**Background**

A regional operator relays television and data in C band and needs a geostationary communications satellite. A small works will build four a year. It cuts, bends, spins, turns, mills and welds metal, and has no plant for fibre composites.

**Goals**

- Serve for 15 years over one longitude.
- Run 36 amplifiers of 130 W at once, from 100 V, in every season and through eclipses of 72 minutes.
- Send two regional beams, each at most 2.2° wide at 3.7 GHz, and steer each by 2° either way about two axes.
- Receive on two fixed beams, at most 4° and 5.5° wide at 5.9 GHz.
- Change velocity by 2,300 m/s in all, for orbit raising and station keeping.
- Keep the body pointed in service after any one pointing actuator fails.

**Constraints**

- Launch mass is at most 5,800 kg.
- Launch gives 6 g along the axis with 2 g across, and 10 g on light parts hung outside.
- Stowed, the craft fits a clear diameter of 4.5 m and stands at most 6 m above the separation plane. The 0.6 m below that plane is free, inside and outside the launcher's adapter.
- The launcher's clamp band is the 1194 size: a lip of 1,215 mm with a 15° flank, and a spigot recess of 1,184.3 mm.
- The last orbit-raising burn may start with the solar array open.
- The test hall has a weight-relief rig for the solar array only. Any antenna that moves must do so there under its own weight.
- Parts made in the works should cost no more than 1.5 million euros a craft, tooling included.

---

Sizes are in millimetres unless marked.

**What the mission asks**

1. **Power.** The amplifiers take 36 × 130 = 4,680 W. The platform takes 28 V × 25 A = 700 W, and I allow 300 W for losses: 5,680 W in all.
2. **Propellant.** I take an exhaust speed of 2,850 m/s and a dry mass of 2,100 kg. Then 2,300 m/s needs 2,100 × (e^0.807 − 1) = 2,610 kg. I provide for 3,100 kg, so the craft leaves the ground at 5,200 kg.

**A round spine on a round launcher**

3. **Central cylinder.** The launcher holds a ring of about 1,200, so the thrust goes straight up a cylinder of 1,194 outside and 3 wall. A box on four corner posts would need a heavy transition to that ring. At 6 g the cylinder carries 306 kN over 11,200 mm², or 27 MPa. The 2 g across, with the mass centre 1.8 m above its foot, adds about 55 MPa. I estimate that it buckles near 100 MPa, which a load test must confirm.
4. **Panels.** Flat sandwich panels, 25 thick with 0.5 skins, close a body of 2,360 × 2,100 × 3,600 and carry the equipment.
5. **Two tanks inside the cylinder.** Four smaller tanks around it would take the equipment's room and double the domes and ports. Each holds 1,418 litres at 17 bar. Grade 2 titanium can be spun and rolled here, but needs a 6 wall: 1.7 × 565 / 6 = 160 MPa, against a yield of 275. A full oxidiser tank of about 2,100 kg hangs on 36 shoulder screws. At 6 g each presses the cylinder with 3,430 / (10 × 3) = 114 MPa, against 195.

**Enough sunlight after 15 years**

6. **Two wings of four panels.** At 320 W/m², with 0.85 left after ageing and 0.89 at solstice, the load needs 23.5 m² of cells. One side wall has 7.6 m², so cells on the body lose. Each panel of 1,400 × 2,360 has 3.15 m² of cells and gives 1,000 W. Three panels a wing would end at 4.5 kW; four end at 8,000 × 0.85 × 0.89 = 6.05 kW.
7. **Titanium panel skins, 0.3 thick.** They grow little more than the cells, where aluminium would grow about four times as much.
8. **Batteries.** Twelve packs of nine cells hold 13.5 kWh. The longest eclipse draws 5.68 × 1.2 / 0.94 = 7.25 kWh, or 54 %.

**Wings that open once and then stand an engine start**

9. **Springs and wires.** A motor at each of ten hinge lines would add drives and leads for a single movement. Each hinge has a torsion spring instead, wire loops keep the lines in step, and a damper at the root slows them.
10. **Latches.** Before the last burn the craft still weighs about 3,100 kg, so a sudden engine start gives up to 2 × 490 N / 3,100 kg = 0.316 m/s². The wing's mass times distance is about 512 kg m, so the root sees 162 Nm. Two latches share it: 81 Nm / 36.3 = 2.23 kN in each strap. A tapered strike wedges the stop faces together. Pins, outer leaves and strikes are grade 5 titanium.
11. **Wing drive.** A stepper turns a 34:200 spur pair and a 49:1 self-locking planetary, 288:1 in all. It gives 17 Nm, where I estimate a need of about 2 Nm, still to be tested. Two 50 × 80 angular-contact bearings carry a hollow shaft, through which the array's cables reach the slip rings.

**Reflectors that lift themselves**

12. **Size.** A beam of 2.2° at 3.7 GHz needs 70 × 81 / 2.2 = 2,580 of aperture. Two such dishes don't fit on a deck of 2,360 × 2,100, so they fold against the side walls. At 2,950 × 2,850 over the rim, the reflecting surface is still 2,780 wide as the beam sees it.
13. **Hinge.** Orbit asks only about 2 Nm, but the hall has no rig for antennas, and a reflector's weight asks 750 Nm. A light actuator of 12 Nm can't lift it. Stepper, 40:1 gearhead and 160:1 strain wave reducer give 0.2 × 40 × 0.9 × 160 × 0.7 = 806 Nm. The reducer's own crossed roller bearing carries one end of the boom, and a damper's bearing the other. Without power, or when steps are lost, a reflector could fall on whoever stands below. So each hinge motor has a brake that springs shut when its current stops, and the drive board cuts that current when the potentiometer leaves the step count. The brake holds 0.4 Nm, where the weight asks at most 750 / 6,400 = 0.12 Nm at the motor.
14. **Pointing.** Pitch uses the same chain at 1,000:1, with 126 Nm against 95. With the craft's north-south axis level in the hall, the roll axis and the reflector's mass centre lie almost in one upright plane, so the weight hardly turns it. So a 100:1 actuator of 12 Nm serves; I estimate 4 Nm. Pins in slots stop both axes at 2.5°.
15. **Receive dishes.** Two fixed dishes of 1,300 and 850 stand on the Earth deck, with their horns on a tower.

**Heat, pointing and wiring**

16. **North and south walls.** They see the least Sun, so amplifiers, batteries and power units sit there over heat pipes, with mirror fields outside.
17. **Four wheels.** Their axes lean 35° in a pyramid, so any three still span all directions. Each steel rim stores about 34 Nms at 6,000 rpm. Fourteen 10 N thrusters unload them and keep station.
18. **Cables.** Array cables twist along each hinge axis, so opening hardly stretches them. Bundles cross webs and decks through round holes and are tied every 150. Two boxes drive the eight steppers, each with one board for each set of windings.

**Making four a year in metal**

- Carbon shells would need moulds and an autoclave, spread over four craft a year. The works has no plant for them, so the structure is aluminium sheet, rolled section and bought honeycomb.
- Panel skins, sheet brackets and ribs are laser cut, and bent where needed. Constant thickness and plain bends suit that.
- Domes, horns and wheel covers are spun. Dish skins are formed between tools, and both skins of a dish share one pair.
- Most bearing seats and registers that belong together are cut in one set-up.
- Potted inserts stray by about 0.1 % of their distance from a core's middle. So the skins have windows over them, 3.5 to 4.5 wider than the screw, and wall screws far from the middle pass slots with up to 4 of travel.
- Bought: engine, thrusters, valves, bottles, amplifiers, avionics, batteries, cells, motors, reducers and bearings.

**Order of assembly and service**

1. Bond the cylinder into the separation ring; fit the aft deck, deck rings and cleats.
2. Lower the welded tanks in, ream their holes in place and screw them from outside.
3. Fit the equipped webs and the engine, then weld the lines through the cylinder's ends and two hatches.
4. Slide in the middle deck quarters with their wheels; add the Earth deck.
5. Close the equipped walls, then lay blankets and mirrors.
6. Mount the outside equipment, then the reflectors and, on the relief rig, the wings.

Walls unscrew for service, and blankets peel off.

**Check against the brief**

- 15 years: to be tested; the array and propellant are sized for it.
- 36 amplifiers in every season: not yet shown for power, to be tested for heat. Solstice gives 6.05 kW against 5.68; equinox gives 6.73 against 6.10 with charging. The solstice margin is only 6.5 %, on assumed ageing and losses that must be worked out before release.
- Eclipse: met on paper, 54 % of the battery when new; its capacity after 15 years needs a life test.
- Sent beams: 70 × 81 / 2,780 = 2.04° at 3.7 GHz against 2.2°, unproven until the horn's pattern is calculated; an antenna range must confirm it. Steering: met, 2.5° to the stops against 2°.
- Receive beams: met on paper if the factor 70 holds, 70 × 50.8 / (1,300 × cos 34.5°) = 3.3° against 4°, and likewise 4.7° against 5.5°.
- Velocity change: met, 2,850 × ln(5,200 / 2,100) = 2,580 m/s against 2,300.
- One pointing actuator lost: met for the wheels. All four share one drive unit, which remains a weak spot: its channels must be split over two units. Unloading with one thruster lost isn't worked out yet.
- Launch mass: met, 5,200 kg by estimate against 5,800.
- Launch loads: to be tested. At 10 g I estimate 1.3 kN on each insert under the array's hold-downs, still to be compared with its rated load.
- Stowed size: met. The diameter is 3.86 m of 4.5 over the reflector rims and the height about 5.0 m of 6. The aft antenna reaches 0.49 m of the free 0.6 below the plane.
- Clamp band: met, milled to the 1194 faces: lip 1,215, flank 15°, recess 1,184.3.
- Burn with the array open: to be tested. At 162 Nm the sums leave the hinge eye below yield, but not by much; its peak stress isn't shown here and must be checked first.
- Antennas under their own weight: open, with 806 Nm against 750 at the hinge. That margin is only 7 % and rests on assumed gear losses, which must be measured on a loaded drive. Without power the hinge motors' brakes hold the reflectors. The pitch motors have no brakes and must stay powered, or a reflector can tip by up to 5° onto its stop; they need brakes too. That a brake catches a reflector after lost steps, and that it opens again in orbit, must be tested; until then nobody may stand below a reflector.
- Cost: not costed; parts and tooling must be priced against 1.5 million euros a craft. Sheet metal, rolled rings and shared tools serve it.

I accept these trade-offs. Thick tank walls cost mass. Hinge leaves take long to mill. A wing drive can't carry an unsupported wing on the ground.

These points stay open too. Amplifiers have no spare switching, so one failure in 15 years misses the 36: spares must be added, or the buyer asked to take fewer. Deck antennas shade each other a little; the loss must be calculated. Heat balance still needs a vacuum test.

design.py (build123d, millimetres) builds the pieces and their assembly, and ends with product, the parts list, where each made piece names the folder of its shop programs. Its other words: bodies: what moves as one, the first standing still; joins: how the copies of a body hold; joints: a tree, each at 0 in the pose drawn; stops: copies that meet at the end of a range; couples: gears, screws, belts and cables; followers: pushed along until they touch; springs: their two ends; cables: drawn only; order: each copy with the way it comes from, and how far; show: about six seconds of the product at work; stands: false if it is held, hung or bolted down; mounted: what a wall, door or bench holds; limbs: a latch, tab or flap that bends as part of its piece; yearly: how many are made in a year; spec: the ratings, loads, sizes and flows of such a product; drives: what moves each axis; balances: it walks, flies, swims or balances; tolerances: datums, sizes and fits that matter, by piece. Part 1 of 6:

FILE: design.py
"""Geostationary communications satellite, deployed and dry.

The craft's own frame: Z toward Earth from the aft deck, X east, Y south. It lies on its side, east up.

Every screw and nut is set with locking compound. Every panel, blanket and case is earthed to the structure; the straps aren't drawn."""
import math
from collections import namedtuple
from contextlib import contextmanager

from build123d import *


def sin(angle):
    return math.sin(math.radians(angle))


def cos(angle):
    return math.cos(math.radians(angle))


def around(radius, count, start=0):
    """Points on a pitch circle."""
    return [(radius * cos(start + 360 * k / count), radius * sin(start + 360 * k / count)) for k in range(count)]


def corners(x, y):
    return [(x, y), (-x, y), (-x, -y), (x, -y)]


# A drilled hole; "through" is true if it comes out on the far side, and depth is then the millimetres of metal.
Drilled = namedtuple("Drilled", "at along d depth tapped through reamed", defaults=(False,))
# A bent strip: run = straight, angle, straight, ...; holes = (straight, along, across, d, tapped).
Strap = namedtuple("Strap", "width t r run holes")
# A sandwich panel: rectangle (u0, v0, u1, v1), notches and slots as rectangles, holes (u, v, d), edge inserts (u, v, way).
Panel = namedtuple("Panel", "box notches holes edges pipes thick skin", defaults=((), (), (), (), 25, 0.5))
# How a unit stands on a panel: screw places, screw size, foot thickness, and the pad (x0, y0, x1, y1) that it covers.
Foot = namedtuple("Foot", "points d t pad")

PITCH = {3: 0.5, 4: 0.7, 5: 0.8, 6: 1, 8: 1.25, 12: 1.75, 24: 1.5}
CLEAR = {3: 3.4, 4: 4.5, 5: 5.5, 6: 6.6, 8: 9, 12: 13.5}
TAP_DRILL = {3: 2.5, 4: 3.3, 5: 4.2, 6: 5, 8: 6.8, 12: 10.2, 24: 22.5}
UP, DOWN = (0, 0, 1), (0, 0, -1)
FROM_BASE = (Align.CENTER, Align.CENTER, Align.MIN)


def taps(points, z, along, d, depth, through=False):
    return [Drilled((x, y, z), along, d, depth, True, through) for x, y in points]


def bores(points, z, along, d, depth):
    return [Drilled((x, y, z), along, d, depth, False, True) for x, y in points]


def reams(points, z, along, d, depth, through=True):
    return [Drilled((x, y, z), along, d, depth, False, through, True) for x, y in points]


FITTED_D, FITTED_SHANK, FITTED_THREAD, FITTED_SEAT = 6, 20, 10, 5  # fitted bolt: a ground shank and an M5 end


def fitted(holes):
    """Tapped holes for fitted bolts: each is reamed at its mouth for the shank."""
    return [*holes, *[Drilled(hole.at, hole.along, FITTED_D, FITTED_SEAT, False, False, True) for hole in holes]]


# ---------------------------------------------------------------- body
BODY_X, BODY_Y, BODY_Z = 2360, 2100, 3600
AXIS_HEIGHT = 4510  # of the craft's long axis above the floor
WALL, BLANKET = 25, 0.5
BOND = 0.1  # glue line
IN_X, IN_Y, TOP = BODY_X / 2 - WALL, BODY_Y / 2 - WALL, BODY_Z - WALL
MODULE_SPLIT, MID_DECK = 1130, 1050  # service module below, communications module above
# Two strips, bonded to each service wall, lap the repeater wall and are screwed to it
SPLICE, SPLICE_U, SPLICE_ROW, SPLICE_BOLTS = (1100, 70, 8), 570, 20, range(-490, 491, 140)
SPLICE_HOLES = taps([(u, SPLICE_ROW) for u in SPLICE_BOLTS], 0, UP, 5, SPLICE[2], True)
EDGE_INSERT = 18  # depth

# Central cylinder and rings
# The rings are rolled from section, and the launcher faces milled
CYLINDER_R, CYLINDER_T, CYLINDER_FOOT = 597, 3, -120
RING_GAP = 0.15  # each ring is closed to the shell's measured girth; liquid shim fills the rest
SEAT_R = CYLINDER_R + RING_GAP
LEDGE_Z = CYLINDER_FOOT - 10
# Launcher interface 1194: lip of 1215 with a 15 degree flank for the clamp band, spigot recess of 1184.3 and a key slot
SEPARATION_Z, BAND_R, BAND_LIP, BAND_FLANK, SPIGOT_R, SPIGOT_DEPTH, BAND_KEY = -200, 607.5, 4, 15, 592.15, 5, (8, 2)
RECESS_Z, FLANK_Z = SEPARATION_Z + SPIGOT_DEPTH, SEPARATION_Z + BAND_LIP + (BAND_R - CYLINDER_R) * math.tan(math.radians(BAND_FLANK))
LAUNCHER_FACES = [(586, RECESS_Z), (SPIGOT_R, RECESS_Z), (SPIGOT_R, SEPARATION_Z), (BAND_R, SEPARATION_Z), (BAND_R, SEPARATION_Z + BAND_LIP), (CYLINDER_R, FLANK_Z)]
SEPARATION_BODY = [(CYLINDER_R, -142), (603, LEDGE_Z), (603, -40), (SEAT_R, -40), (SEAT_R, CYLINDER_FOOT), (567, CYLINDER_FOOT), (567, LEDGE_Z), (591, LEDGE_Z), (591, -188), (586, -188)]
AFT_BOLTS, ARM_BOLT_R = around(626, 12, 15), 575
SEPARATION_HOLES = taps(around(ARM_BOLT_R, 4), CYLINDER_FOOT, DOWN, 6, 10, True)
DECK_RING_SECTION = [(SEAT_R, -36), (SEAT_R + 5, -36), (SEAT_R + 5, -10), (640, -10), (640, 0), (SEAT_R, 0)]
DECK_BOLTS = [p for a in (30, 80) for p in corners(624 * cos(a), 624 * sin(a))]
DECK_RING_HOLES = taps(DECK_BOLTS, 0, DOWN, 6, 10, True)
AFT_RING_HOLES = taps(AFT_BOLTS, 0, DOWN, 6, 10, True)
CLEAT_T, CLEAT_LEG, CLEAT_LENGTH, CLEAT_LEVELS = 3, 40, 900, (60, 1200, 2500)
CLEAT_HALF = WALL / 2 + BOND
CLEAT_SECTION = [(0, -CLEAT_HALF - CLEAT_T), (CLEAT_LEG, -CLEAT_HALF - CLEAT_T), (CLEAT_LEG, -CLEAT_HALF), (CLEAT_T, -CLEAT_HALF),
                 (CLEAT_T, CLEAT_HALF), (CLEAT_LEG, CLEAT_HALF), (CLEAT_LEG, CLEAT_HALF + CLEAT_T), (0, CLEAT_HALF + CLEAT_T)]
WEB_ROOT = CYLINDER_R + CLEAT_T

# ---------------------------------------------------------------- propulsion
# 1,418 litres each at 17 bar, filled to 94 %; grade 2 needs this wall
TANK_R, TANK_T, TANK_RING_W, TANK_RING_H, BARREL, TANK_BAR = 565, 6, 20, 30, 970, 17
CROWN_R, KNUCKLE_R, POLE_FLAT, POLE_HOLE = 900, 250, 30, 30
CROWN_ANGLE = math.degrees(math.asin((TANK_R - KNUCKLE_R - POLE_FLAT) / (CROWN_R - KNUCKLE_R)))
DOME_DEPTH = CROWN_R - (CROWN_R - KNUCKLE_R) * cos(CROWN_ANGLE)
DOME_SKIRT = 15
# Large shells are spun and formed on tools turned in narrow conical zones
DOME = [(0, 0), *[(POLE_FLAT + CROWN_R * sin(CROWN_ANGLE * k / 7), CROWN_R - CROWN_R * cos(CROWN_ANGLE * k / 7)) for k in range(7)],
        *[(TANK_R - KNUCKLE_R + KNUCKLE_R * sin(a), DOME_DEPTH - KNUCKLE_R * cos(a)) for a in (CROWN_ANGLE + (90 - CROWN_ANGLE) * k / 9 for k in range(10))],
        (TANK_R, DOME_DEPTH + DOME_SKIRT)]
BARREL_LENGTH = BARREL - 2 * DOME_SKIRT
TANK_HALF = BARREL / 2 + DOME_DEPTH
TANK_LEVELS = (975, 2695)  # oxidiser, fuel
TANK_BOLT_ANGLES = range(5, 360, 10)
VANES, VANE_T, VANE_W, VANE_GAP = 4, 1, 50, 2  # in weightlessness, surface tension leads the propellant along them to the outlet
SPONGE_R, SPONGE_H, SPONGE_PANELS = 135, 150, 24  # holds 8 litres over the outlet while the thrusters push sideways
HEATER_Z, HEATER_W, HEATER_T, HEATER_ANGLE = -200, 150, 0.3, 135
TANK_RING_R = TANK_R + TANK_T + 0.05 + TANK_RING_W
# Each ring passes the cylinder with 3 to spare all round. It hangs on shoulder screws, in holes that are reamed with the tank in place.
TANK_PIN_D, TANK_PIN_LENGTH, TANK_PIN_THREAD, TANK_RING_EDGE = 10, 6, 11, 3
TANK_RING_HOLES = [Drilled((TANK_RING_R * cos(a), TANK_RING_R * sin(a), 0), (-cos(a), -sin(a), 0), 8, TANK_PIN_THREAD + 2, True, False) for a in TANK_BOLT_ANGLES]
LINE_D, LINE_WALL, LINE_BEND = 9.53, 0.9, 30  # 3/8 inch propellant tube
PORT_R, PORT_HEIGHT, PORT_LEVEL, PORT_SOCKET = 16, 42, 26, 8
PORT = [(3.9, -TANK_T), (POLE_HOLE / 2 - 0.05, -TANK_T), (POLE_HOLE / 2 - 0.05, 0), (26, 0), (26, 3), (PORT_R, 3), (PORT_R, PORT_HEIGHT),
        (0, PORT_HEIGHT), (0, PORT_LEVEL + 6), (3.9, PORT_LEVEL + 6)]
PORT_HOLES = [Drilled((PORT_R, 0, PORT_LEVEL), (-1, 0, 0), 7.8, PORT_R - 2, False, True), Drilled((PORT_R, 0, PORT_LEVEL), (-1, 0, 0), 9.6, PORT_SOCKET, False, False)]
PORT_REACH = TANK_HALF + TANK_T + PORT_LEVEL
LINE_START = PORT_R - PORT_SOCKET + 0.5
# Each port gets its pigtail on the bench. The lines are welded to those just inside the cylinder: from its ends, or through a hatch.
PIGTAIL_END, HATCH, HATCH_CORNER, DOUBLER, DOUBLER_T = 540, (160, 200), 40, (260, 320), 3
DOUBLER_R = CYLINDER_R + BOND + DOUBLER_T
DOUBLER_ARC = math.degrees(DOUBLER[0] / (DOUBLER_R - DOUBLER_T / 2))
FEED_ANGLES, FEED_R, FEED_TOP, ENGINE_LINE_Z = (225, 45), 720, 95, 60  # oxidiser, fuel
GAS_ANGLE, GAS_R, REGULATOR_HALF = -15, 760, 160
REGULATOR_Z = sum(TANK_LEVELS) / 2 + PORT_REACH
GAS_LINE = (GAS_R - PIGTAIL_END, (TANK_LEVELS[1] - TANK_LEVELS[0]) / 2 - REGULATOR_HALF)  # out, then along the cylinder
OXIDISER_LINE, FUEL_LINE = [(FEED_R - PIGTAIL_END, z - PORT_REACH - FEED_TOP) for z in TANK_LEVELS]
ENGINE_INLET_R, VALVE_OUTLET = 42, 65
ENGINE_LINE = FEED_R - VALVE_OUTLET - ENGINE_INLET_R
LINE_HOLE = 40
HATCHES = [(GAS_ANGLE, TANK_LEVELS[0] + PORT_REACH), (FEED_ANGLES[1], TANK_LEVELS[1] - PORT_REACH)]
CYLINDER_PORTS = [(GAS_ANGLE, TANK_LEVELS[1] + PORT_REACH), (FEED_ANGLES[0], TANK_LEVELS[0] - PORT_REACH), *[(a, ENGINE_LINE_Z) for a in FEED_ANGLES],
                  *[(HEATER_ANGLE, z + HEATER_Z) for z in TANK_LEVELS], (10, 160), (190, 160)]
CYLINDER_HOLES = [Drilled((CYLINDER_R * cos(a), CYLINDER_R * sin(a), z), (-cos(a), -sin(a), 0), d, 2 * CYLINDER_T, False, True, d == TANK_PIN_D)
                  for a, z, d in [(a, z, TANK_PIN_D) for z in TANK_LEVELS for a in TANK_BOLT_ANGLES] + [(a, z, LINE_HOLE) for a, z in CYLINDER_PORTS]]
HUB_Z, HUB_T, HUB_R, HUB_BORE = -40, 12, 135, 90
ENGINE_BOLTS, ARM_ROOT_BOLTS = around(56, 4, 45), (85, 115)
ARM_T, ARM_WEB, ARM_ROOT_Z = 20, 4, HUB_Z + HUB_T
ARM_OUTLINE = [(70, ARM_ROOT_Z), (140, ARM_ROOT_Z), (520, LEDGE_Z - 12), (584, LEDGE_Z - 12), (584, LEDGE_Z), (546, LEDGE_Z), (530, LEDGE_Z + 18), (140, 45), (70, 45)]
ARM_POCKETS = [[(145, -23), (255, -56), (255, -8), (145, 36)], [(262, -58), (370, -90), (370, -54), (262, -11)], [(377, -92), (480, -123), (480, -99), (377, -57)]]
ARM_HOLES = [Drilled((r, ARM_ROOT_Z, 0), (0, 1, 0), 6, 15, True, False) for r in ARM_ROOT_BOLTS] + [Drilled((ARM_BOLT_R, LEDGE_Z - 12, 0), (0, 1, 0), CLEAR[6], 12, False, True)]
HUB_HOLES = taps(ENGINE_BOLTS, HUB_T, DOWN, 6, HUB_T, True) + bores([p for r in ARM_ROOT_BOLTS for p in around(r, 4)], HUB_T, DOWN, CLEAR[6], HUB_T)
SHIELD_T, SHIELD_R, BAY_FOIL = 0.8, 250, 0.1  # a foil blanket closes the bay from the shield's flange to the separation ring
SHIELD_DEPTH = HUB_Z - SHIELD_T - RECESS_Z
SHIELD_CORNERS = [(0, 0), (70, 0), (SHIELD_R - 35, SHIELD_DEPTH), (SHIELD_R, SHIELD_DEPTH)]
BOTTLE_R, BOTTLE_HALF, BOTTLE_Z, BOTTLE_BOLTS = 210, 450, 2450, [(0, 28), (0, -28)]
BOTTLE_HEIGHT, CHEEK_T = 225, 3


def bottle_support(width, t, r, foot, rows, columns):
    seat = BOTTLE_HEIGHT - t - r
    return Strap(width, t, r, [foot, 90, seat + 45], [(0, x, y, CLEAR[6], False) for x in rows for y in columns] + [(1, seat, 0, 24, False)] + [(1, seat, y, CLEAR[6], False) for _, y in BOTTLE_BOLTS])


# The lower bracket, with two welded cheeks, takes the thrust; the blade at the top bends as the bottle grows.
BOTTLE_BRACKET, BOTTLE_BLADE = bottle_support(160, 8, 12, 180, (20, 160), (-55, 0, 55)), bottle_support(240, 4, 6, 45, (30,), (-100, -35, 35, 100))
THRUSTER_LINE_D = 6.35
THRUSTER_BOLTS, THRUSTER_FLANGE, THRUSTER_SEAT = around(29, 3), 4, 47  # three holes of 6.4 in the thruster's flange
THRUSTER_BRACKET = Strap(90, 6, 9, [53, 90, 89], [(0, 15, y, CLEAR[5], False) for y in (-30, 30)] + [(1, THRUSTER_SEAT, 0, 40, False)]
                         + [(1, THRUSTER_SEAT + x, y, 6, True) for x, y in THRUSTER_BOLTS])

# ---------------------------------------------------------------- wings
WING_Z, ROOT_OFFSET, YOKE_LENGTH, PANEL_PITCH, PANELS = 1900, 150, 2130, 2400, 4
PANEL_W, PANEL_T, HINGE_GAP, CELL_BORDER, CELL_T = 1400, 22, 20, 20, 0.4
PANEL_SKIN, FILM_T = 0.3, 0.1
STACK = 50  # pitch of the folded panels
BUSH_SPOTS = corners(300, 800) + [(520, 0), (-520, 0)]
BUSH_D, BUSH_BORE, STRING_HOLE = 32, 10, 12  # the cells' lead passes to the back in the panel's middle
CONE_R, CONE_H, CUP_PLAY = 9.5, 4, 0.05  # folded, each bush's cone nests in the next one's cup
CUP_DEPTH = CONE_R + CUP_PLAY - BUSH_BORE / 2
BUSH = [(BUSH_BORE / 2, CUP_DEPTH - STACK / 2), (CONE_R + CUP_PLAY, -STACK / 2), (BUSH_D / 2 - 0.05, -STACK / 2),
        (BUSH_D / 2 - 0.05, STACK / 2), (CONE_R, STACK / 2), (CONE_R - CONE_H, STACK / 2 + CONE_H), (BUSH_BORE / 2, STACK / 2 + CONE_H)]
# Stowed, an aramid tie of 10 kN clamps each stack on its post, from the anchor under the cutter to the retractor on the outer panel,
# which reels it in once it is cut. At 10 g the foot's inserts carry 1.3 kN each
STOWED_Z = WING_Z - STACK / 2 - YOKE_LENGTH + PANEL_PITCH / 2
POST_HEIGHT, POST_R, POST_FOOT, POST_BORE, POST_BOLTS = ROOT_OFFSET + STACK, 80, 10, 40, around(70, 8, 22.5)
CUTTER_HEIGHT, CUTTER_FLANGE, CUTTER_SPIGOT, CUTTER_BOLTS = 40, 8, 15, around(25, 4, 45)
POST_TOP = POST_HEIGHT - CUTTER_HEIGHT
POST = [(POST_BORE / 2, 0), (POST_R, 0), (POST_R, POST_FOOT), (45, POST_FOOT), (33, POST_FOOT + 12), (30, POST_TOP), (POST_BORE / 2, POST_TOP)]
POST_HOLES = bores(POST_BOLTS, POST_FOOT, DOWN, CLEAR[6], POST_FOOT) + taps(CUTTER_BOLTS, POST_TOP, DOWN, 5, 10)

# Hinge, drawn along its pin: x runs along the wing, y is square to the panels, z points away from their edge
LEAF_LENGTH, LEAF_T, LEAF_BOLTS = 85, 16, (40, 72)
LEAF_TOP, LEAF_BOTTOM = -STACK / 2 + PANEL_T / 2, -STACK / 2 - PANEL_T / 2
EYE_R, EYE_BORE, BEARING_SEAT, PIN_SEAT, INNER_EYE_T, INNER_STEP = 12, 16, 16.03, 18, 10, -18
OUTER_EYE, OUTER_STEP, OUTER_BOTTOM = (53, 73), 30, LEAF_BOTTOM + 1.5
OUTER_FOOT = [(0, LEAF_TOP - 3), (0, -30), (9, OUTER_BOTTOM), (LEAF_LENGTH, OUTER_BOTTOM), (LEAF_LENGTH, LEAF_TOP), (3, LEAF_TOP)]
# The latch is a spring strap under the inner leaf. Its window drops over a tapered strike in the outer leaf, and wedges the stop
# faces together without play; it holds 81 Nm. Its screw holes are drilled with the leaf's, with the window on the strike.
LATCH_W, LATCH_T, LATCH_START, LATCH_Z, LATCH_BOLTS, LATCH_ROOT = 20, 0.6, -68, 11, (-61.5, -50.5), -46
LATCH_KNEE, LATCH_NOSE, LATCH_BEND, LATCH_WINDOW, LATCH_SET, LATCH_PRELOAD = 2, 30, 3, 11, 2, 10  # set and preload in degrees
STRIKE_X, STRIKE_D, STRIKE_H, STRIKE_LAND, STRIKE_TAPER, STRIKE_SHANK = 16, 9, 5.5, 0.2, 4, (7, 10)
STRIKE_SLOPE = math.tan(math.radians(STRIKE_TAPER))
STRIKE = [(0, -STRIKE_SHANK[1]), (STRIKE_SHANK[0] / 2 + 0.012, -STRIKE_SHANK[1]), (STRIKE_SHANK[0] / 2 + 0.012, 0), (STRIKE_D / 2, 0), (STRIKE_D / 2, STRIKE_LAND),
          (STRIKE_D / 2 - (STRIKE_H - STRIKE_LAND) * STRIKE_SLOPE, STRIKE_H), (0, STRIKE_H)]
LATCH_BITE = OUTER_BOTTOM - LEAF_BOTTOM - (STRIKE_X + STRIKE_D / 2 - LATCH_KNEE) * sin(LATCH_SET)  # how far from the strike's root the strap bears
WINDOW_X = STRIKE_X + STRIKE_D / 2 - (LATCH_BITE - STRIKE_LAND) * STRIKE_SLOPE - LATCH_WINDOW / 2
LATCH = Strap(LATCH_W, LATCH_T, LATCH_BEND, [LATCH_KNEE - LATCH_START, LATCH_SET, LATCH_NOSE],
              [(0, x - LATCH_START, 0, 4.1, False) for x in LATCH_BOLTS] + [(1, WINDOW_X - LATCH_KNEE - LATCH_BEND * sin(LATCH_SET), 0, LATCH_WINDOW, False)])
INNER_LEAF_HOLES = [Drilled((x, LEAF_BOTTOM, LATCH_Z), (0, 1, 0), 4, 9, True, False) for x in LATCH_BOLTS]
OUTER_LEAF_HOLES = [Drilled((STRIKE_X, OUTER_BOTTOM, LATCH_Z), (0, 1, 0), STRIKE_SHANK[0], STRIKE_SHANK[1] + 1, False, False, True)]
# Each spring gives 0.46 Nm open, and 1.5 Nm at 980 MPa folded.
SPRING_WIRE, SPRING_R, SPRING_COILS, SPRING_PITCH, SPRING_LEG, SPRING_Z, SPRING_PRELOAD = 2.5, 12.75, 14, 2.7, 28, 12.6, 80
PULLEY_D, PULLEY_RIM, PULLEY_Z, WIRE_D, WIRE_GROOVE = 40, 4, OUTER_EYE[1] + 5, 2, 2.5  # the root's pulley is twice as large
PIN_FLOAT = 0.4  # each way, for the panels' widths
PIN_PRESS, PIN_LEAD = 0.05, 1.5  # the pin is pressed into the outer eye, wet with primer, while a fork holds the eye's web
CLIP_GROOVE = (-0.75 - PIN_FLOAT, -PIN_FLOAT, 3)  # DIN 6799 size 6: from, to, radius


def pin_profile(pulley):
    rim, root, arbor, seat = pulley / 2 + PULLEY_RIM, (pulley - WIRE_D) / 2, PIN_SEAT / 2 - 0.3, (PIN_SEAT + PIN_PRESS) / 2
    return [(0, -3), (3.98, -3), (3.98, CLIP_GROOVE[0]), (CLIP_GROOVE[2], CLIP_GROOVE[0]), (CLIP_GROOVE[2], CLIP_GROOVE[1]), (3.98, CLIP_GROOVE[1]),
            (3.98, 8 + PIN_FLOAT), (5.2, 8 + PIN_FLOAT), (5.2, 11), (arbor, 11), (arbor, OUTER_EYE[0] - PIN_LEAD), (seat, OUTER_EYE[0]), (seat, OUTER_EYE[1]),
            (rim, OUTER_EYE[1]), (rim, PULLEY_Z - WIRE_GROOVE / 2), (root, PULLEY_Z - WIRE_GROOVE / 2), (root, PULLEY_Z + WIRE_GROOVE / 2),
            (rim, PULLEY_Z + WIRE_GROOVE / 2), (rim, PULLEY_Z + 4), (0, PULLEY_Z + 4)]


HINGE_PIN, ROOT_PIN = pin_profile(PULLEY_D), pin_profile(2 * PULLEY_D)
# A ball swaged on the wire lies in this pocket of the pulley; the loop is set to 60 N.
BALL_POCKET = (5, 7)
HINGE_PIN_HOLES, ROOT_PIN_HOLES = ([Drilled((0, -d / 2 - PULLEY_RIM, PULLEY_Z), (0, 1, 0), *BALL_POCKET, False, False)] for d in (PULLEY_D, 2 * PULLEY_D))

# Yoke
TUBE_WALL, TUBE_R, GUSSET_T = 2, 3, 2
YOKE_BAR, YOKE_ARM, YOKE_T, ROOT_W = 80, 80, 30, 240
YOKE_SPREAD = (60, PANEL_W / 2 - 60)  # of the arms' middles at the root bar and at the cross bar
YOKE_RUN = YOKE_LENGTH - 2 * (HINGE_GAP + YOKE_BAR)
YOKE_ANGLE = math.degrees(math.atan2(YOKE_SPREAD[1] - YOKE_SPREAD[0], YOKE_RUN))
YOKE_ARM_LENGTH = YOKE_RUN / cos(YOKE_ANGLE)
PLUG_T = 20
PLUG_HOLES = fitted(taps([(s - HINGE_GAP - YOKE_BAR / 2, 0) for s in LEAF_BOLTS], PLUG_T, DOWN, 5, PLUG_T, True))
ROOT_GUSSET = [(-115, 5), (115, 5), (115, 80), (135, 220), (-135, 220), (-115, 80)]
CORNER_GUSSET = [(55, -5), (-170, -5), (-170, -75), (-85, -220), (10, -220), (55, -75)]
# The wire leaves each pulley in its plane, and turns along the yoke in a fairlead's slot, whose end keeps it off the folded panel.
FAIRLEAD_T, FAIRLEAD_SLOT = 3, (-70, 22, 4)
FAIRLEAD = [(-17, -14), (PULLEY_Z - 40, -14), (PULLEY_Z - 10, -78), (PULLEY_Z + 10, -78), (PULLEY_Z + 10, 30), (PULLEY_Z - 10, 30), (PULLEY_Z - 30, 14), (-17, 14)]
# Two screws hold each fairlead's bonded foot, through the bar's wall into its plug
FAIRLEAD_BOLTS = [(-PLUG_T / 2, y) for y in (-7, 7)]
PLUG_HOLES += [Drilled((YOKE_BAR / 2 - TUBE_WALL - BOND, y, PLUG_T + x), (-1, 0, 0), 4, 13, True, False) for x, y in FAIRLEAD_BOLTS]
ROOT_BAR_HOLES, CROSS_BAR_HOLES = ([Drilled((length / 2 + x, side * YOKE_BAR / 2, y), (0, -side, 0), CLEAR[4], TUBE_WALL, False, True) for x, y in FAIRLEAD_BOLTS]
                                   for length, side in ((ROOT_W, 1), (PANEL_W, -1)))
# Root damper, on the hinge's axis: it lets the wing open in under a minute, and latch with under 0.6 J
DAMPER_D, DAMPER_X, DAMPER_LUG, DAMPER_BOLTS = 36, (-100, -60), 6, [(-90, -45), (-70, -45)]

# ---------------------------------------------------------------- wing drive: z points out of the wall's outer face
# The stalled motor presses the spur teeth with 126 MPa, so they stay unhardened.
MODULE, WHEEL_TEETH, PINION_TEETH, BACKLASH, PLANETARY_RATIO = 1, 200, 34, 0.08, 49
GEAR_CENTRES = MODULE * (WHEEL_TEETH + PINION_TEETH) / 2
DRIVE_HOLE, DRIVE_R, DRIVE_FACE, DRIVE_FLOOR, DRIVE_BACK, DRIVE_COVER_T = 126, 145, 40, -37, -102, 6
DRIVE_BEARING, DRIVE_BEARING_Z = (50, 80, 16), -11
DRIVE_BOLTS, REDUCER_BOLTS, DRIVE_COVER_BOLTS = around(85, 6), around(59, 6, 30), around(141, 6, 30)
SLIP_RING_BOLTS, ROOT_BOLTS = around(49, 4, 45), corners(36, 30)
# Two dowels place the cover; the reducer, the resolvers and the slip ring each sit in a register.
COVER_DOWELS, DOWEL, STACK_PILOT, REDUCER_SPIGOT = around(141, 2, 60), (4, 12), 88, 3
DRIVE_HOUSING = [(37, 25), (37, 21), (40, 21), (40, DRIVE_FLOOR), (137, DRIVE_FLOOR), (137, DRIVE_BACK), (DRIVE_R, DRIVE_BACK), (DRIVE_R, -WALL), (50, -WALL), (50, 25)]
DRIVE_HOUSING_HOLES = taps(DRIVE_BOLTS, -WALL, DOWN, 6, 12, True) + taps(REDUCER_BOLTS, -WALL, DOWN, 5, 12, True) + taps(DRIVE_COVER_BOLTS, DRIVE_BACK, UP, 4, 9) \
    + reams(COVER_DOWELS, DRIVE_BACK, UP, DOWEL[0], 7, False)
DRIVE_THREAD, DRIVE_TAIL, TAIL_FLAT = (-25, -13), -226, 15  # the flat turns the resolvers and the slip ring
DRIVE_SHAFT = [(12, DRIVE_FACE), (12, DRIVE_TAIL), (15.98, DRIVE_TAIL), (15.98, -62), (19.99, -62), (19.99, DRIVE_THREAD[0]), (25, DRIVE_THREAD[0]),
               (25, DRIVE_THREAD[1]), (23.8, DRIVE_THREAD[1]), (23.8, -10), (25.007, -10), (25.007, 21), (28, 21), (28, 26), (60, 26), (60, DRIVE_FACE)]
DRIVE_SHAFT_HOLES = taps(ROOT_BOLTS, DRIVE_FACE, DOWN, 6, 14, True)
KEY, KEY_Z, KEY_FLOOR = (8, 7, 20), -48, 16  # DIN 6885 A
SLEEVE_LENGTH = DRIVE_BEARING_Z - DRIVE_FLOOR - REDUCER_SPIGOT
DRIVE_SLEEVE = [(36.5, 0), (39.95, 0), (39.95, SLEEVE_LENGTH), (36.5, SLEEVE_LENGTH)]
REDUCER_BACK, GEAR_Z, GEAR_W, GEAR_BORE, GEAR_BOLTS = -75, -94, 10, 46, around(29.5, 4, 45)
GEAR_TIP, PINION_TIP = MODULE * (WHEEL_TEETH / 2 + 1), MODULE * (PINION_TEETH / 2 + 1)
GEAR_BLANK = [(GEAR_BORE / 2, 4), (90, 4), (90, 0), (GEAR_TIP, 0), (GEAR_TIP, GEAR_W), (GEAR_BORE / 2, GEAR_W)]
GEAR_HOLES = bores(GEAR_BOLTS, GEAR_W, DOWN, CLEAR[4], 6) + bores(around(64, 6), GEAR_W, DOWN, 25, 6)
MOTOR_SHAFT, MOTOR_FLAT, MOTOR_BOLTS, MOTOR_PILOT = 6.35, 2.7, around(34, 4, 45), 60
PINION_Z, PINION_HUB, PINION_W = -105, 10, 12
PINION_BLANK = [(MOTOR_SHAFT / 2, 0), (10, 0), (10, PINION_HUB), (PINION_TIP, PINION_HUB), (PINION_TIP, PINION_HUB + PINION_W), (MOTOR_SHAFT / 2, PINION_HUB + PINION_W)]
PINION_HOLES = [Drilled((10, 0, PINION_HUB / 2), (-1, 0, 0), 4, 7.5, True, True)]
COVER_LOBE_R, COVER_BORE, COVER_RECESS = 42, 38, 1.2
RESOLVER_T = 16
ROOT_BRACKET_H = ROOT_OFFSET - HINGE_GAP - DRIVE_FACE
ROOT_SECTION = [(-42, 0), (42, 0), (42, 12), (PANEL_T / 2, 12), (PANEL_T / 2, ROOT_BRACKET_H), (-PANEL_T / 2, ROOT_BRACKET_H), (-PANEL_T / 2, 12), (-42, 12)]
WING_PLUG_D, WING_PLUG_H, WING_SOCKET_H, ROOT_BORE = 24, 8, 25, 18  # the wing's plug mates as its bracket is screwed on
ROOT_BRACKET_HOLES = bores(ROOT_BOLTS, 12, DOWN, CLEAR[6], 12) + bores([(0, 0)], ROOT_BRACKET_H, DOWN, ROOT_BORE, ROOT_BRACKET_H) + reams([(0, 0)], 0, UP, WING_PLUG_D, WING_PLUG_H + 1, False) \
    + fitted([Drilled((side * ROOT_W / 2, 0, ROOT_OFFSET - DRIVE_FACE - s), (-side, 0, 0), 5, 16, True, False) for side in (1, -1) for s in LEAF_BOLTS]) \
    + [Drilled((x, PANEL_T / 2, ROOT_OFFSET - DRIVE_FACE + y), (0, -1, 0), 5, 12, True, False) for x, y in DAMPER_BOLTS]

# ---------------------------------------------------------------- roll actuator: the output face is z = 0
STRAIN_WAVE_RATIO, ACTUATOR_R, ACTUATOR_SEAT, ACTUATOR_FRONT = 100, 38, -16, -10
ACTUATOR_BOLTS, OUTPUT_BOLTS, FLEXSPLINE_BOLTS = around(46, 4, 45), corners(16, 28), around(8, 6)
# A matched angular-contact pair, back to back on spacers. Housing and shaft stop short, so that the screws clamp the rings.
ACTUATOR_BEARING, ACTUATOR_SHOULDER, ACTUATOR_SPACER, NIP = (25, 47, 12), -20, 12, 0.3
ACTUATOR_BEARING_Z = ACTUATOR_SHOULDER - 2 * ACTUATOR_BEARING[2] - ACTUATOR_SPACER
SPLINE_Z = ACTUATOR_BEARING_Z - 24
ACTUATOR_BACK = SPLINE_Z - 9
ACTUATOR_HOUSING = [(28, ACTUATOR_FRONT), (28, -17), (21, -17), (21, ACTUATOR_SHOULDER), (23.5, ACTUATOR_SHOULDER), (23.5, ACTUATOR_BEARING_Z + 0.5), (25, ACTUATOR_BEARING_Z + 0.5),
                    (25, SPLINE_Z + NIP), (MOTOR_PILOT / 2, SPLINE_Z + NIP), (MOTOR_PILOT / 2, ACTUATOR_BACK + NIP), (ACTUATOR_R, ACTUATOR_BACK + NIP), (ACTUATOR_R, ACTUATOR_SEAT),
                    (53, ACTUATOR_SEAT), (53, ACTUATOR_FRONT)]
ACTUATOR_HOUSING_HOLES = bores(ACTUATOR_BOLTS, ACTUATOR_FRONT, DOWN, CLEAR[5], 6) + taps(MOTOR_BOLTS, ACTUATOR_BACK + NIP, UP, 4, 9) \
    + [Drilled((0, 53, -13), (0, -1, 0), 3, 25.5, False, True)]  # the last is for the potentiometer's lead
# End stops: a pin in the flange runs in a slot of the housing.
# The steps, of 0.018 degrees, are counted from a stop; the potentiometer only checks the count.
Stop = namedtuple("Stop", "r pin depth slot")
POINTING, SLOT_PLAY = 2.5, 0.1
ROLL_STOP = Stop(33, (5, 14), 5, (-POINTING, POINTING))
BOOM_DROP, HINGE_TRAVEL = 8, (-5, 90)  # the reflector's tilt from square to the wall: on its stop, and stowed
FLEXSPLINE_BORE, FLEXSPLINE_PLAY, FLEXSPLINE_PILOT = 7, 0.02, 3  # a spigot on the shaft's end centres the flexspline in its bore
ACTUATOR_SPIGOT_R, ACTUATOR_SPIGOT_Z = (FLEXSPLINE_BORE - FLEXSPLINE_PLAY) / 2, ACTUATOR_BEARING_Z - FLEXSPLINE_PILOT
ACTUATOR_SHAFT = [(0, -6), (0, ACTUATOR_SPIGOT_Z), (ACTUATOR_SPIGOT_R, ACTUATOR_SPIGOT_Z), (ACTUATOR_SPIGOT_R, ACTUATOR_BEARING_Z + NIP), (12.506, ACTUATOR_BEARING_Z + NIP),
                  (12.506, ACTUATOR_SHOULDER), (14, ACTUATOR_SHOULDER), (14, -9), (20, -9), (20, -8), (ACTUATOR_R, -8), (ACTUATOR_R, 0), (12, 0), (12, -6)]
ACTUATOR_SHAFT_HOLES = taps(OUTPUT_BOLTS, 0, DOWN, 5, 8, True) + bores(FLEXSPLINE_BOLTS, -6, DOWN, CLEAR[4], -6 - ACTUATOR_BEARING_Z - NIP) + reams([(-ROLL_STOP.r, 0)], 0, DOWN, ROLL_STOP.pin[0], 8)
ACTUATOR_SLEEVE = [(21, ACTUATOR_BEARING_Z), (21, ACTUATOR_BEARING_Z - 3), (23, ACTUATOR_BEARING_Z - 3), (23, SPLINE_Z), (24.95, SPLINE_Z), (24.95, ACTUATOR_BEARING_Z)]


def spacer(bore, d, length):
    return [(bore / 2, 0), (d / 2, 0), (d / 2, length), (bore / 2, length)]


ACTUATOR_INNER_SPACER, ACTUATOR_OUTER_SPACER = spacer(25.1, 31, ACTUATOR_SPACER), spacer(41, 46.9, ACTUATOR_SPACER)
ACTUATOR_HOLES = [(0, 0, 2 * ACTUATOR_R + 0.5, False)] + [(x, y, 5, True) for x, y in ACTUATOR_BOLTS]

# ---------------------------------------------------------------- hinge and pitch drives: the output face is z = 0
# The stepper turns a planetary gearhead, and that a housed strain wave reducer (catalogue sizes 45 and 25) with a crossed roller bearing of its own.
# In orbit a reflector asks 2 Nm; these two axes also carry it on the ground, with 750 and 95 Nm.
STEPPER_RUNNING, STEPPER_HOLDING, GEARHEAD_EFFICIENCY, WAVE_EFFICIENCY = 0.2, 0.35, 0.9, 0.7  # Nm at 110 rpm and at rest
Bolts = namedtuple("Bolts", "points d length")
# lasting and peak in Nm; flange, body, spigot and output: diameter and length; register: its diameter and that of the bore below it
Reducer = namedtuple("Reducer", "size ratio lasting peak flange body spigot output register wave_d case_bolts output_bolts grams")
SIZE_45 = Reducer(45, 160, 819, 1147, (180, 16), (148, 58), (124, 4), (127, 24), (32, 25), 114, Bolts(around(82, 12, 15), 8, 45), Bolts(around(41, 8), 12, 35), (3900, 2300, 800))
SIZE_25 = Reducer(25, 100, 140, 204, (107, 10), (86, 36), (67, 3), (73, 16), (20, 15), 62, Bolts(around(48, 10, 18), 5, 35), Bolts(around(21, 8), 8, 25), (850, 480, 170))
Gearhead = namedtuple("Gearhead", "ratio length grams")
GEARHEAD_D, GEARHEAD_PILOT, GEARHEAD_BOLTS, GEARHEAD_SHAFT, GEARHEAD_ADAPTER = 40, 26, around(17, 4, 45), (10, 26), 28
GEARHEAD_KEY, GEARHEAD_KEY_Z, GEARHEAD_KEY_FLOOR, SUN_SCREW = (3, 3, 16), 15, 3.2, 12  # DIN 6885 A; the sun's set screw, from the motor's face
# hub: diameter and thickness of its flange; neck and recess: diameters; speed in degrees a second; brake: its length behind the motor. The stop pin, at -x, runs in a slot from angle to angle.
Geared = namedtuple("Geared", "name reducer gearhead hub neck recess bolts stop speed brake", defaults=(0,))
HINGE_DRIVE = Geared("Hinge", SIZE_45, Gearhead(40, 52, (330, 140, 40)), (168, 20), 108, 104, Bolts([p for a in (45, 75) for p in corners(70 * cos(a), 70 * sin(a))], 8, 25),
                     Stop(72, (12, 28), 8, (180 - BOOM_DROP + HINGE_TRAVEL[0], 181 - BOOM_DROP + HINGE_TRAVEL[1])), 0.1, 36)
PITCH_DRIVE = Geared("Pitch", SIZE_25, Gearhead(10, 39, (270, 100, 40)), (102, 14), 60, 58, Bolts(around(42, 6, 30), 6, 20),
                     Stop(45, (6, 20), 6, (180 + BOOM_DROP - POINTING, 180 + BOOM_DROP + POINTING)), 0.5)
HUB_GAP, SLOT_FLOOR, PILOT_WALL, PILOT_H, REGISTER_DEPTH = 1, 4, 3, 3, 6
TRACK_W, TRACK_SEAT, TRACK_LEAD = 9, 7, 4.5  # the potentiometer's ring, its seat's depth and its lead's hole
DRIVE_PLATE_T, DRIVE_PLATE_BEND, CAP_DEPTH, CAP_FLANGE, CAP_FLOOR, CAP_WALL = 8, 12, 16, 8, 5, 3
Levels = namedtuple("Levels", "front face seat back gearhead motor")

def drive_levels(drive):
    """The housing's front, the reducer's output face, both faces of its flange, and the faces of gearhead and motor."""
    front = -drive.hub[1] - HUB_GAP
    face = front - drive.stop.depth - SLOT_FLOOR - HUB_GAP
    flange = face - drive.reducer.body[1]
    back = flange - drive.reducer.flange[1]
    return Levels(front, face, flange, back, back - CAP_DEPTH, back - CAP_DEPTH - drive.gearhead.length - GEARHEAD_ADAPTER)


def pilot_d(drive):
    return drive.recess + 2 * PILOT_WALL


def recess_floor(drive):
    return -drive.reducer.output_bolts.d - 1


def hub_profile(drive):
    (d, t), face, floor, spigot, pilot = drive.hub, drive_levels(drive).face, recess_floor(drive), drive.reducer.register[0] / 2 - 0.015, pilot_d(drive) / 2 - 0.06
    tip = face - REGISTER_DEPTH + 1
    return [(0, floor), (0, tip), (spigot, tip), (spigot, face), (drive.neck / 2, face), (drive.neck / 2, -t), (d / 2, -t), (d / 2, 0),
            (pilot, 0), (pilot, PILOT_H), (drive.recess / 2, PILOT_H), (drive.recess / 2, floor)]


def hub_holes(drive):
    inner, floor, t = drive.reducer.output_bolts, recess_floor(drive), drive.hub[1]
    return taps(drive.bolts.points, 0, DOWN, drive.bolts.d, t, True) + bores(inner.points, floor, DOWN, CLEAR[inner.d], floor - drive_levels(drive).face) \
        + reams([(-drive.stop.r, 0)], 0, DOWN, drive.stop.pin[0], t)


def housing_profile(drive):
    z, outside, bore, track, neck = drive_levels(drive), drive.reducer.flange[0] / 2, drive.reducer.body[0] / 2, drive.neck / 2 + TRACK_W, drive.neck / 2 + 2
    lip, end = z.face + HUB_GAP, z.seat + DRIVE_PLATE_T
    return [(track, z.front), (track, z.front - TRACK_SEAT), (neck, z.front - TRACK_SEAT), (neck, lip), (bore, lip), (bore, end), (outside, end), (outside, z.front)]


def housing_holes(drive):
    z, case, outside = drive_levels(drive), drive.reducer.case_bolts, drive.reducer.flange[0] / 2
    return taps(case.points, z.seat + DRIVE_PLATE_T, UP, case.d, 2 * case.d + 1) \
        + [Drilled((outside, 0, z.front - TRACK_LEAD), (-1, 0, 0), 3, outside - drive.neck / 2 - TRACK_W + 0.5, False, True)]


def cap_profile(drive):
    z, outside, seat_r, bore = drive_levels(drive), drive.reducer.flange[0] / 2, drive.reducer.spigot[0] / 2, GEARHEAD_PILOT / 2
    return [(seat_r, z.back), (seat_r, z.gearhead + CAP_FLOOR), (bore, z.gearhead + CAP_FLOOR), (bore, z.gearhead), (seat_r + CAP_WALL, z.gearhead),
            (seat_r + CAP_WALL, z.back - CAP_FLANGE), (outside, z.back - CAP_FLANGE), (outside, z.back)]


def cap_holes(drive):
    z, case = drive_levels(drive), drive.reducer.case_bolts
    return bores(case.points, z.back, DOWN, CLEAR[case.d], CAP_FLANGE) + bores(GEARHEAD_BOLTS, z.gearhead, UP, CLEAR[4], CAP_FLOOR)


def joint_torques(drive):
    """Rated and peak: what the stepper gives through both gears, and no more than the reducer bears."""
    gain = drive.gearhead.ratio * GEARHEAD_EFFICIENCY * drive.reducer.ratio * WAVE_EFFICIENCY
    return round(min(STEPPER_RUNNING * gain, drive.reducer.lasting)), round(min(STEPPER_HOLDING * gain, drive.reducer.peak))


# ---------------------------------------------------------------- side reflectors
REFLECTOR_HINGE_Z, REFLECTOR_STANDOFF = 525, 185
REFLECTOR_TILT = {"east": -3, "west": 3}  # toward Earth from square to the wall
WORKING_TILT = 15.7  # at which the beam goes to Earth
REFLECTOR_L, REFLECTOR_W, REFLECTOR_CORNER, RIM_W, RIM_H, RIM_Z = 2950, 2850, 1100, 30, 70, 122
# All four dishes are offset sections of paraboloids with the horn at the focus, and sandwiches of two like skins on honeycomb.
# reach: from the dish's middle to the horn's phase centre; offset: of the horn from the dish's normal, toward -x
Optics = namedtuple("Optics", "reach offset")
SIDE_OPTICS, DISH_T, DISH_CORE = Optics(3340, WORKING_TILT), 0.5, 15
SANDWICH = DISH_CORE + 2 * DISH_T
DISH_HUB_R, DISH_HUB_H, HUB_SAG, RIB_T = 100, 63, 0.6, 2  # hub, ribs and rim are one welded frame
DIAGONAL_REACH = (REFLECTOR_L + REFLECTOR_W - 4 * REFLECTOR_CORNER) / 2 * cos(45) + math.sqrt(REFLECTOR_CORNER ** 2 - ((REFLECTOR_L - REFLECTOR_W) / 2 * sin(45)) ** 2)
RIB_GAP = 0.1  # between a rib's shoulder and the rim
RIBS = {"Long rib": (REFLECTOR_L / 2, [0]), "Diagonal rib": (DIAGONAL_REACH, [45, -45]), "Cross rib": (REFLECTOR_W / 2, [90, -90]),
        "Inner diagonal rib": (DIAGONAL_REACH, [135, -135]), "Inner long rib": (REFLECTOR_L / 2, [180])}  # from the dish's middle to its edge, and where they point
DISH_HUB_BOLTS = corners(25, 30)
DISH_HUB = [(0, 0), (DISH_HUB_R, 0), (DISH_HUB_R, DISH_HUB_H), (DISH_HUB_R - 4, DISH_HUB_H), (DISH_HUB_R - 4, 10), (0, 10)]
DISH_HUB_HOLES = taps(DISH_HUB_BOLTS, 0, UP, 5, 10, True)
BOOM_LENGTH, BOOM_WIDTH, BOOM_TUBE = 1695, 1000, (60, 40)
BOOM_GUSSET = [(-28, 28), (110, 28), (110, -28), (28, -110), (-28, -110)]
FITTING_FLANGE, FITTING_SPIGOT = (60, 72, 8), 30
BRACKET_FEET = [(x, y) for x in (15, 50) for y in (-45, 45)]
ACTUATOR_BRACKET = Strap(110, 6, 9, [70, 90, REFLECTOR_STANDOFF + 40], [(0, x, y, CLEAR[6], False) for x, y in BRACKET_FEET] + [(1, REFLECTOR_STANDOFF - 15 + x, y, d, t) for x, y, d, t in ACTUATOR_HOLES])
BRACKET_REACH = 85 - ACTUATOR_SEAT  # from the end of the bracket's foot to the actuator's output face
DRIVE_AXIS = REFLECTOR_STANDOFF - DRIVE_PLATE_T - DRIVE_PLATE_BEND  # on a drive bracket's upright, from its bend


def drive_bracket(drive, width, foot, feet, top):
    """Its upright is clamped between the reducer's flange and the housing"""
    case = drive.reducer.case_bolts
    return Strap(width, DRIVE_PLATE_T, DRIVE_PLATE_BEND, [foot, 90, DRIVE_AXIS + top], [(0, x, y, CLEAR[6], False) for x, y in feet]
                 + [(1, DRIVE_AXIS, 0, drive.reducer.body[0] + 0.5, False)] + [(1, DRIVE_AXIS + x, y, CLEAR[case.d], False) for x, y in case.points])


def bracket_reach(drive, strap):
    """From the end of the bracket's foot to the drive's output face."""
    return strap.run[0] + strap.r - drive_levels(drive).seat


# With the reflector's weight on it, the hinge's foot puts under 1 kN on each of twelve inserts; its upright tapers to a round top
HINGE_FEET, HINGE_TOP_R, HINGE_SHOULDER = [(x, s * y) for x in (15, 55) for y in (110, 150, 190) for s in (1, -1)], 100, 25
PITCH_FEET = [(x, y) for x in (15, 45) for y in (-45, 45)]
HINGE_DRIVE_BRACKET, PITCH_DRIVE_BRACKET = drive_bracket(HINGE_DRIVE, 410, 80, HINGE_FEET, HINGE_TOP_R), drive_bracket(PITCH_DRIVE, 120, 75, PITCH_FEET, 60)
# The drive's fitting is bonded into the root bar to beyond the first arm, at 2 MPa
DRIVE_FITTING_T, DRIVE_PLUG_LENGTH, DRIVE_PLUG_LEAD, PILOT_DEPTH = 12, 80, 0.8, PILOT_H + 0.5
DRIVE_FITTING = [(0, PILOT_DEPTH), (pilot_d(HINGE_DRIVE) / 2, PILOT_DEPTH), (pilot_d(HINGE_DRIVE) / 2, 0), (HINGE_DRIVE.hub[0] / 2, 0), (HINGE_DRIVE.hub[0] / 2, DRIVE_FITTING_T), (0, DRIVE_FITTING_T)]
DRIVE_FITTING_HOLES = bores(HINGE_DRIVE.bolts.points, 0, UP, CLEAR[HINGE_DRIVE.bolts.d], DRIVE_FITTING_T)
# Gimbal behind the dish. Two lips of its plate straddle the boom's end bar, so that the bond works in shear
LIP_BOND = 0.3  # glue line between two faces that stay as extruded
GIMBAL_PLATE, GIMBAL_PLATE_X, GIMBAL_LIP, GIMBAL_JAW = (90, 120, 10), 30, (54, 3), BOOM_TUBE[1] / 2 + LIP_BOND
GIMBAL_SECTION = [(side * y, z) for side in (1, -1) for y, z in [(GIMBAL_JAW, 0), (GIMBAL_JAW, -GIMBAL_LIP[0]), (GIMBAL_JAW + GIMBAL_LIP[1], -GIMBAL_LIP[0]), (GIMBAL_JAW + GIMBAL_LIP[1], 0),
                                                                 (GIMBAL_PLATE[1] / 2, 0), (GIMBAL_PLATE[1] / 2, GIMBAL_PLATE[2])][::side]]
GIMBAL_PLATE_HOLES = taps([(x - GIMBAL_PLATE_X, y) for x, y in PITCH_FEET], GIMBAL_PLATE[2], DOWN, 6, GIMBAL_PLATE[2], True)
PITCH_FACE, ROLL_FACE, DISH_SEAT, LINK_HALF, DISH_BRACKET_TAIL = 85, 60, 115, 55, 40
VERTEX_Z = DISH_SEAT + DISH_HUB_H - HUB_SAG + SANDWICH
LINK_ROLL_SEAT, DISH_HUB_SEAT = (face - DRIVE_PLATE_T - DRIVE_PLATE_BEND for face in (PITCH_FACE, ROLL_FACE))
GIMBAL_LINK = Strap(2 * LINK_HALF, DRIVE_PLATE_T, DRIVE_PLATE_BEND, [LINK_HALF + ROLL_FACE - ACTUATOR_SEAT - DRIVE_PLATE_BEND, 90, LINK_ROLL_SEAT + LINK_HALF],
                    [(0, LINK_HALF, 0, pilot_d(PITCH_DRIVE) + 0.3, False)] + [(0, LINK_HALF + x, y, CLEAR[PITCH_DRIVE.bolts.d], False) for x, y in PITCH_DRIVE.bolts.points]
                    + [(1, LINK_ROLL_SEAT + x, y, d, t) for x, y, d, t in ACTUATOR_HOLES])
DISH_BRACKET = Strap(90, DRIVE_PLATE_T, DRIVE_PLATE_BEND, [DISH_BRACKET_TAIL + DISH_SEAT - DRIVE_PLATE_T - DRIVE_PLATE_BEND, 90, DISH_HUB_SEAT + 45],
                     [(0, DISH_BRACKET_TAIL + y, x, CLEAR[5], False) for x, y in OUTPUT_BOLTS] + [(1, DISH_HUB_SEAT + x, y, CLEAR[5], False) for x, y in DISH_HUB_BOLTS])
BOOM_END = BOOM_LENGTH - REFLECTOR_STANDOFF - GIMBAL_PLATE[2] - BOOM_TUBE[0] / 2
BOOM_ARM = BOOM_END - BOOM_TUBE[0]
RIM_WALL, RIM_RADIUS = 1.5, REFLECTOR_CORNER - RIM_W / 2
RIM_X, RIM_Y = (REFLECTOR_L - RIM_W) / 2, (REFLECTOR_W - RIM_W) / 2
# Stowed, the cups of four bushes in the rim lie on the cones of the launch locks, shimmed; a catcher on each draws its freed bolt back
LOCK_ANGLE, LOCK_HEIGHT, LOCK_CONE_R, LOCK_CONE_H, RIM_BUSH_D, RIM_BUSH_BORE = 35, 30, 9, 3.5, 16, 8.5
LOCK_X, LOCK_Y = RIM_X - RIM_RADIUS * (1 - cos(LOCK_ANGLE)), RIM_Y - RIM_RADIUS * (1 - sin(LOCK_ANGLE))
STOWED_REFLECTOR_Z = REFLECTOR_HINGE_Z + BOOM_LENGTH * cos(BOOM_DROP)
STOWED_RIM = REFLECTOR_STANDOFF + BOOM_LENGTH * sin(BOOM_DROP) - (VERTEX_Z + RIM_Z + RIM_H)  # from the wall
RIM_BUSH_TOP = round(RIM_H + STOWED_RIM - LOCK_HEIGHT - 0.5, 1)
RIM_BUSH = [(RIM_BUSH_BORE / 2, 0), (RIM_BUSH_D / 2 - 0.05, 0), (RIM_BUSH_D / 2 - 0.05, RIM_H), (12, RIM_H), (12, RIM_BUSH_TOP), (LOCK_CONE_R + CUP_PLAY, RIM_BUSH_TOP),
            (RIM_BUSH_BORE / 2, RIM_BUSH_TOP - (LOCK_CONE_R + CUP_PLAY - RIM_BUSH_BORE / 2))]
RIM_HOLES = bores([(LOCK_X, LOCK_Y), (LOCK_X, -LOCK_Y)], RIM_H / 2, DOWN, RIM_BUSH_D, RIM_H)

# ---------------------------------------------------------------- reaction wheels
WHEEL_TILT, WHEEL_SPOT, WHEEL_R, WHEEL_SEAT = 35, (930, 770), 145, 165
# A matched angular-contact pair, back to back on spacers, is clamped by the spindle's nut.
WHEEL_BEARING, WHEEL_BEARING_Z, WHEEL_SPACER = (15, 32, 9), 53, 21
WHEEL_BEARING_TOP = WHEEL_BEARING_Z + 2 * WHEEL_BEARING[2] + WHEEL_SPACER
SPINDLE_THREAD, SPINDLE_RELIEF = (WHEEL_BEARING_TOP, WHEEL_BEARING_TOP + 9), WHEEL_BEARING_TOP - 2
WHEEL_INNER_SPACER, WHEEL_OUTER_SPACER = spacer(15.1, 20, WHEEL_SPACER), spacer(27, 31.9, WHEEL_SPACER)
WHEEL_BOLTS, WHEEL_COVER_BOLTS, FEEDTHROUGH, PINCH_OFF = around(38, 4, 45), around(139, 8, 22.5), (0, 70), (0, -70)  # the case is pumped out, and its tube pinched shut
WHEEL_BASE = [(0, 0), (WHEEL_R, 0), (WHEEL_R, 8), (46, 8), (46, 19), (30, 19), (30, 35), (24.98, 35), (24.98, 51), (9.5, 51), (9.5, WHEEL_BEARING_Z), (7.5, WHEEL_BEARING_Z),
              (7.5, SPINDLE_RELIEF), (5.2, SPINDLE_RELIEF), (5.2, SPINDLE_THREAD[0]), (6, SPINDLE_THREAD[0]), (6, SPINDLE_THREAD[1]), (0, SPINDLE_THREAD[1])]
WHEEL_BASE_HOLES = taps(WHEEL_BOLTS, 0, UP, 6, 13) + taps(WHEEL_COVER_BOLTS, 8, DOWN, 4, 8, True) + bores([FEEDTHROUGH], 8, DOWN, 16, 8) + bores([PINCH_OFF], 8, DOWN, 8, 8)
WHEEL_RIM, TRIM_SPOTS = (12, 40), around(105, 8)  # the rotor is balanced to G 0.4 in two planes, by set screws in its rim
FLYWHEEL = [(85, WHEEL_RIM[0]), (120, WHEEL_RIM[0]), (120, WHEEL_RIM[1]), (56, WHEEL_RIM[1]), (56, 58), (22, 58), (22, WHEEL_BEARING_TOP + 4), (14, WHEEL_BEARING_TOP + 4), (14, WHEEL_BEARING_TOP),
            (16.015, WHEEL_BEARING_TOP), (16.015, WHEEL_BEARING_Z), (51, WHEEL_BEARING_Z), (51, 35), (85, 35)]
FLYWHEEL_HOLES = taps(TRIM_SPOTS, WHEEL_RIM[0], UP, 4, 8) + taps(TRIM_SPOTS, WHEEL_RIM[1], DOWN, 4, 8)
WHEEL_COVER_T, WHEEL_COVER_H = 2, 99
SEAL_BORE, SEAL_CORD, SEAL_GROOVE, SEAL_DEPTH = 261, 3, 4, 2.3
WHEEL_COVER_CORNERS = [(0, 0), (60, 0), (124, 34), (124, WHEEL_COVER_H), (WHEEL_R, WHEEL_COVER_H)]
WHEEL_COVER_HOLES = bores(WHEEL_COVER_BOLTS, WHEEL_COVER_H, DOWN, CLEAR[4], WHEEL_COVER_T)
WHEEL_LEG = 2 * WHEEL_SEAT * sin(WHEEL_TILT) - 19 * cos(WHEEL_TILT)  # brings both feet to one level
WHEEL_BRACKET = Strap(100, 5, 7, [70, WHEEL_TILT, 2 * WHEEL_SEAT, -90 - WHEEL_TILT, WHEEL_LEG, 90, 50],
                      [(0, 15, y, CLEAR[6], False) for y in (-32, 32)] + [(1, WHEEL_SEAT + x, y, CLEAR[6], False) for x, y in WHEEL_BOLTS] + [(3, 35, y, CLEAR[6], False) for y in (-32, 32)])

# ---------------------------------------------------------------- Earth deck antennas
DeckDish = namedtuple("DeckDish", "d reach tilt turn x y height rim")  # height: of the stand's tube on its axis; rim: the width of the band round its edge
LARGE_DISH, SMALL_DISH = DeckDish(1300, 1040, 34.5, -34, -560, 125, 665, 70), DeckDish(850, 1390, 27.5, -4, -950, -620, 185, 30)
DISH_RIM_T, DISH_RIM_PROUD = 1, 8
STAND_D, STAND_WALL, STAND_BASE, STAND_PLATE_T, DISH_BOLTS = 200, 3, 280, 6, around(65, 4, 45)
STAND_FEET, STAND_HEAD_D, STAND_HEAD_BORE, STAND_HEAD_T = corners(120, 120), 250, 30, 8
STAND_HEAD_HOLES = taps(DISH_BOLTS, STAND_HEAD_T, DOWN, 5, STAND_HEAD_T, True)
SPOOL_D, SPOOL_FLANGE, SPOOL_H, SPOOL_VERTEX = 14, 3, 22, 2.6  # four spools, potted in the dish, take its screws
SPOOL = [(CLEAR[5] / 2, 0), (10, 0), (10, SPOOL_FLANGE), (SPOOL_D / 2 - BOND, SPOOL_FLANGE), (SPOOL_D / 2 - BOND, SPOOL_H), (CLEAR[5] / 2, SPOOL_H)]
TOWER_SPOT, TOWER_BASE, TOWER_DEPTH, TOWER_LEAN, TOWER_SLOPE, TOWER_T = (450, -620), 460, 320, 6, 1000, 2
TOWER_WALL = Strap(TOWER_DEPTH, TOWER_T, 3, [45, 90 - TOWER_LEAN, TOWER_SLOPE, TOWER_LEAN - 90, 30], [(0, 18, y, CLEAR[6], False) for y in (-120, 0, 120)])
TOWER_CAP = (250, TOWER_DEPTH, 8)
BRACE_D, BRACE_WALL, BRACE_ANGLE, BRACE_FOOT, BRACE_SPACING, BRACE_PAD = 60, 2, 45, -720, 220, (130, 380, 6)
BRACE_FEET = corners(45, 172)
HORN_T, HORN_CORNERS, HORN_THROAT, HORN_BOLTS = 1.5, [(0, 0), (50, 0), (90, 190)], 54, around(36, 4, 45)  # the throat passes C band from 3.3 GHz
HORN_HOLES = bores(HORN_BOLTS, 0, DOWN, CLEAR[4], HORN_T)
HORN_SEAT = [(0, 0, HORN_THROAT, False)] + [(x, y, CLEAR[4], False) for x, y in HORN_BOLTS]
SIDE_FEED_SEAT, TOWER_FEED_SEAT = 170, 110
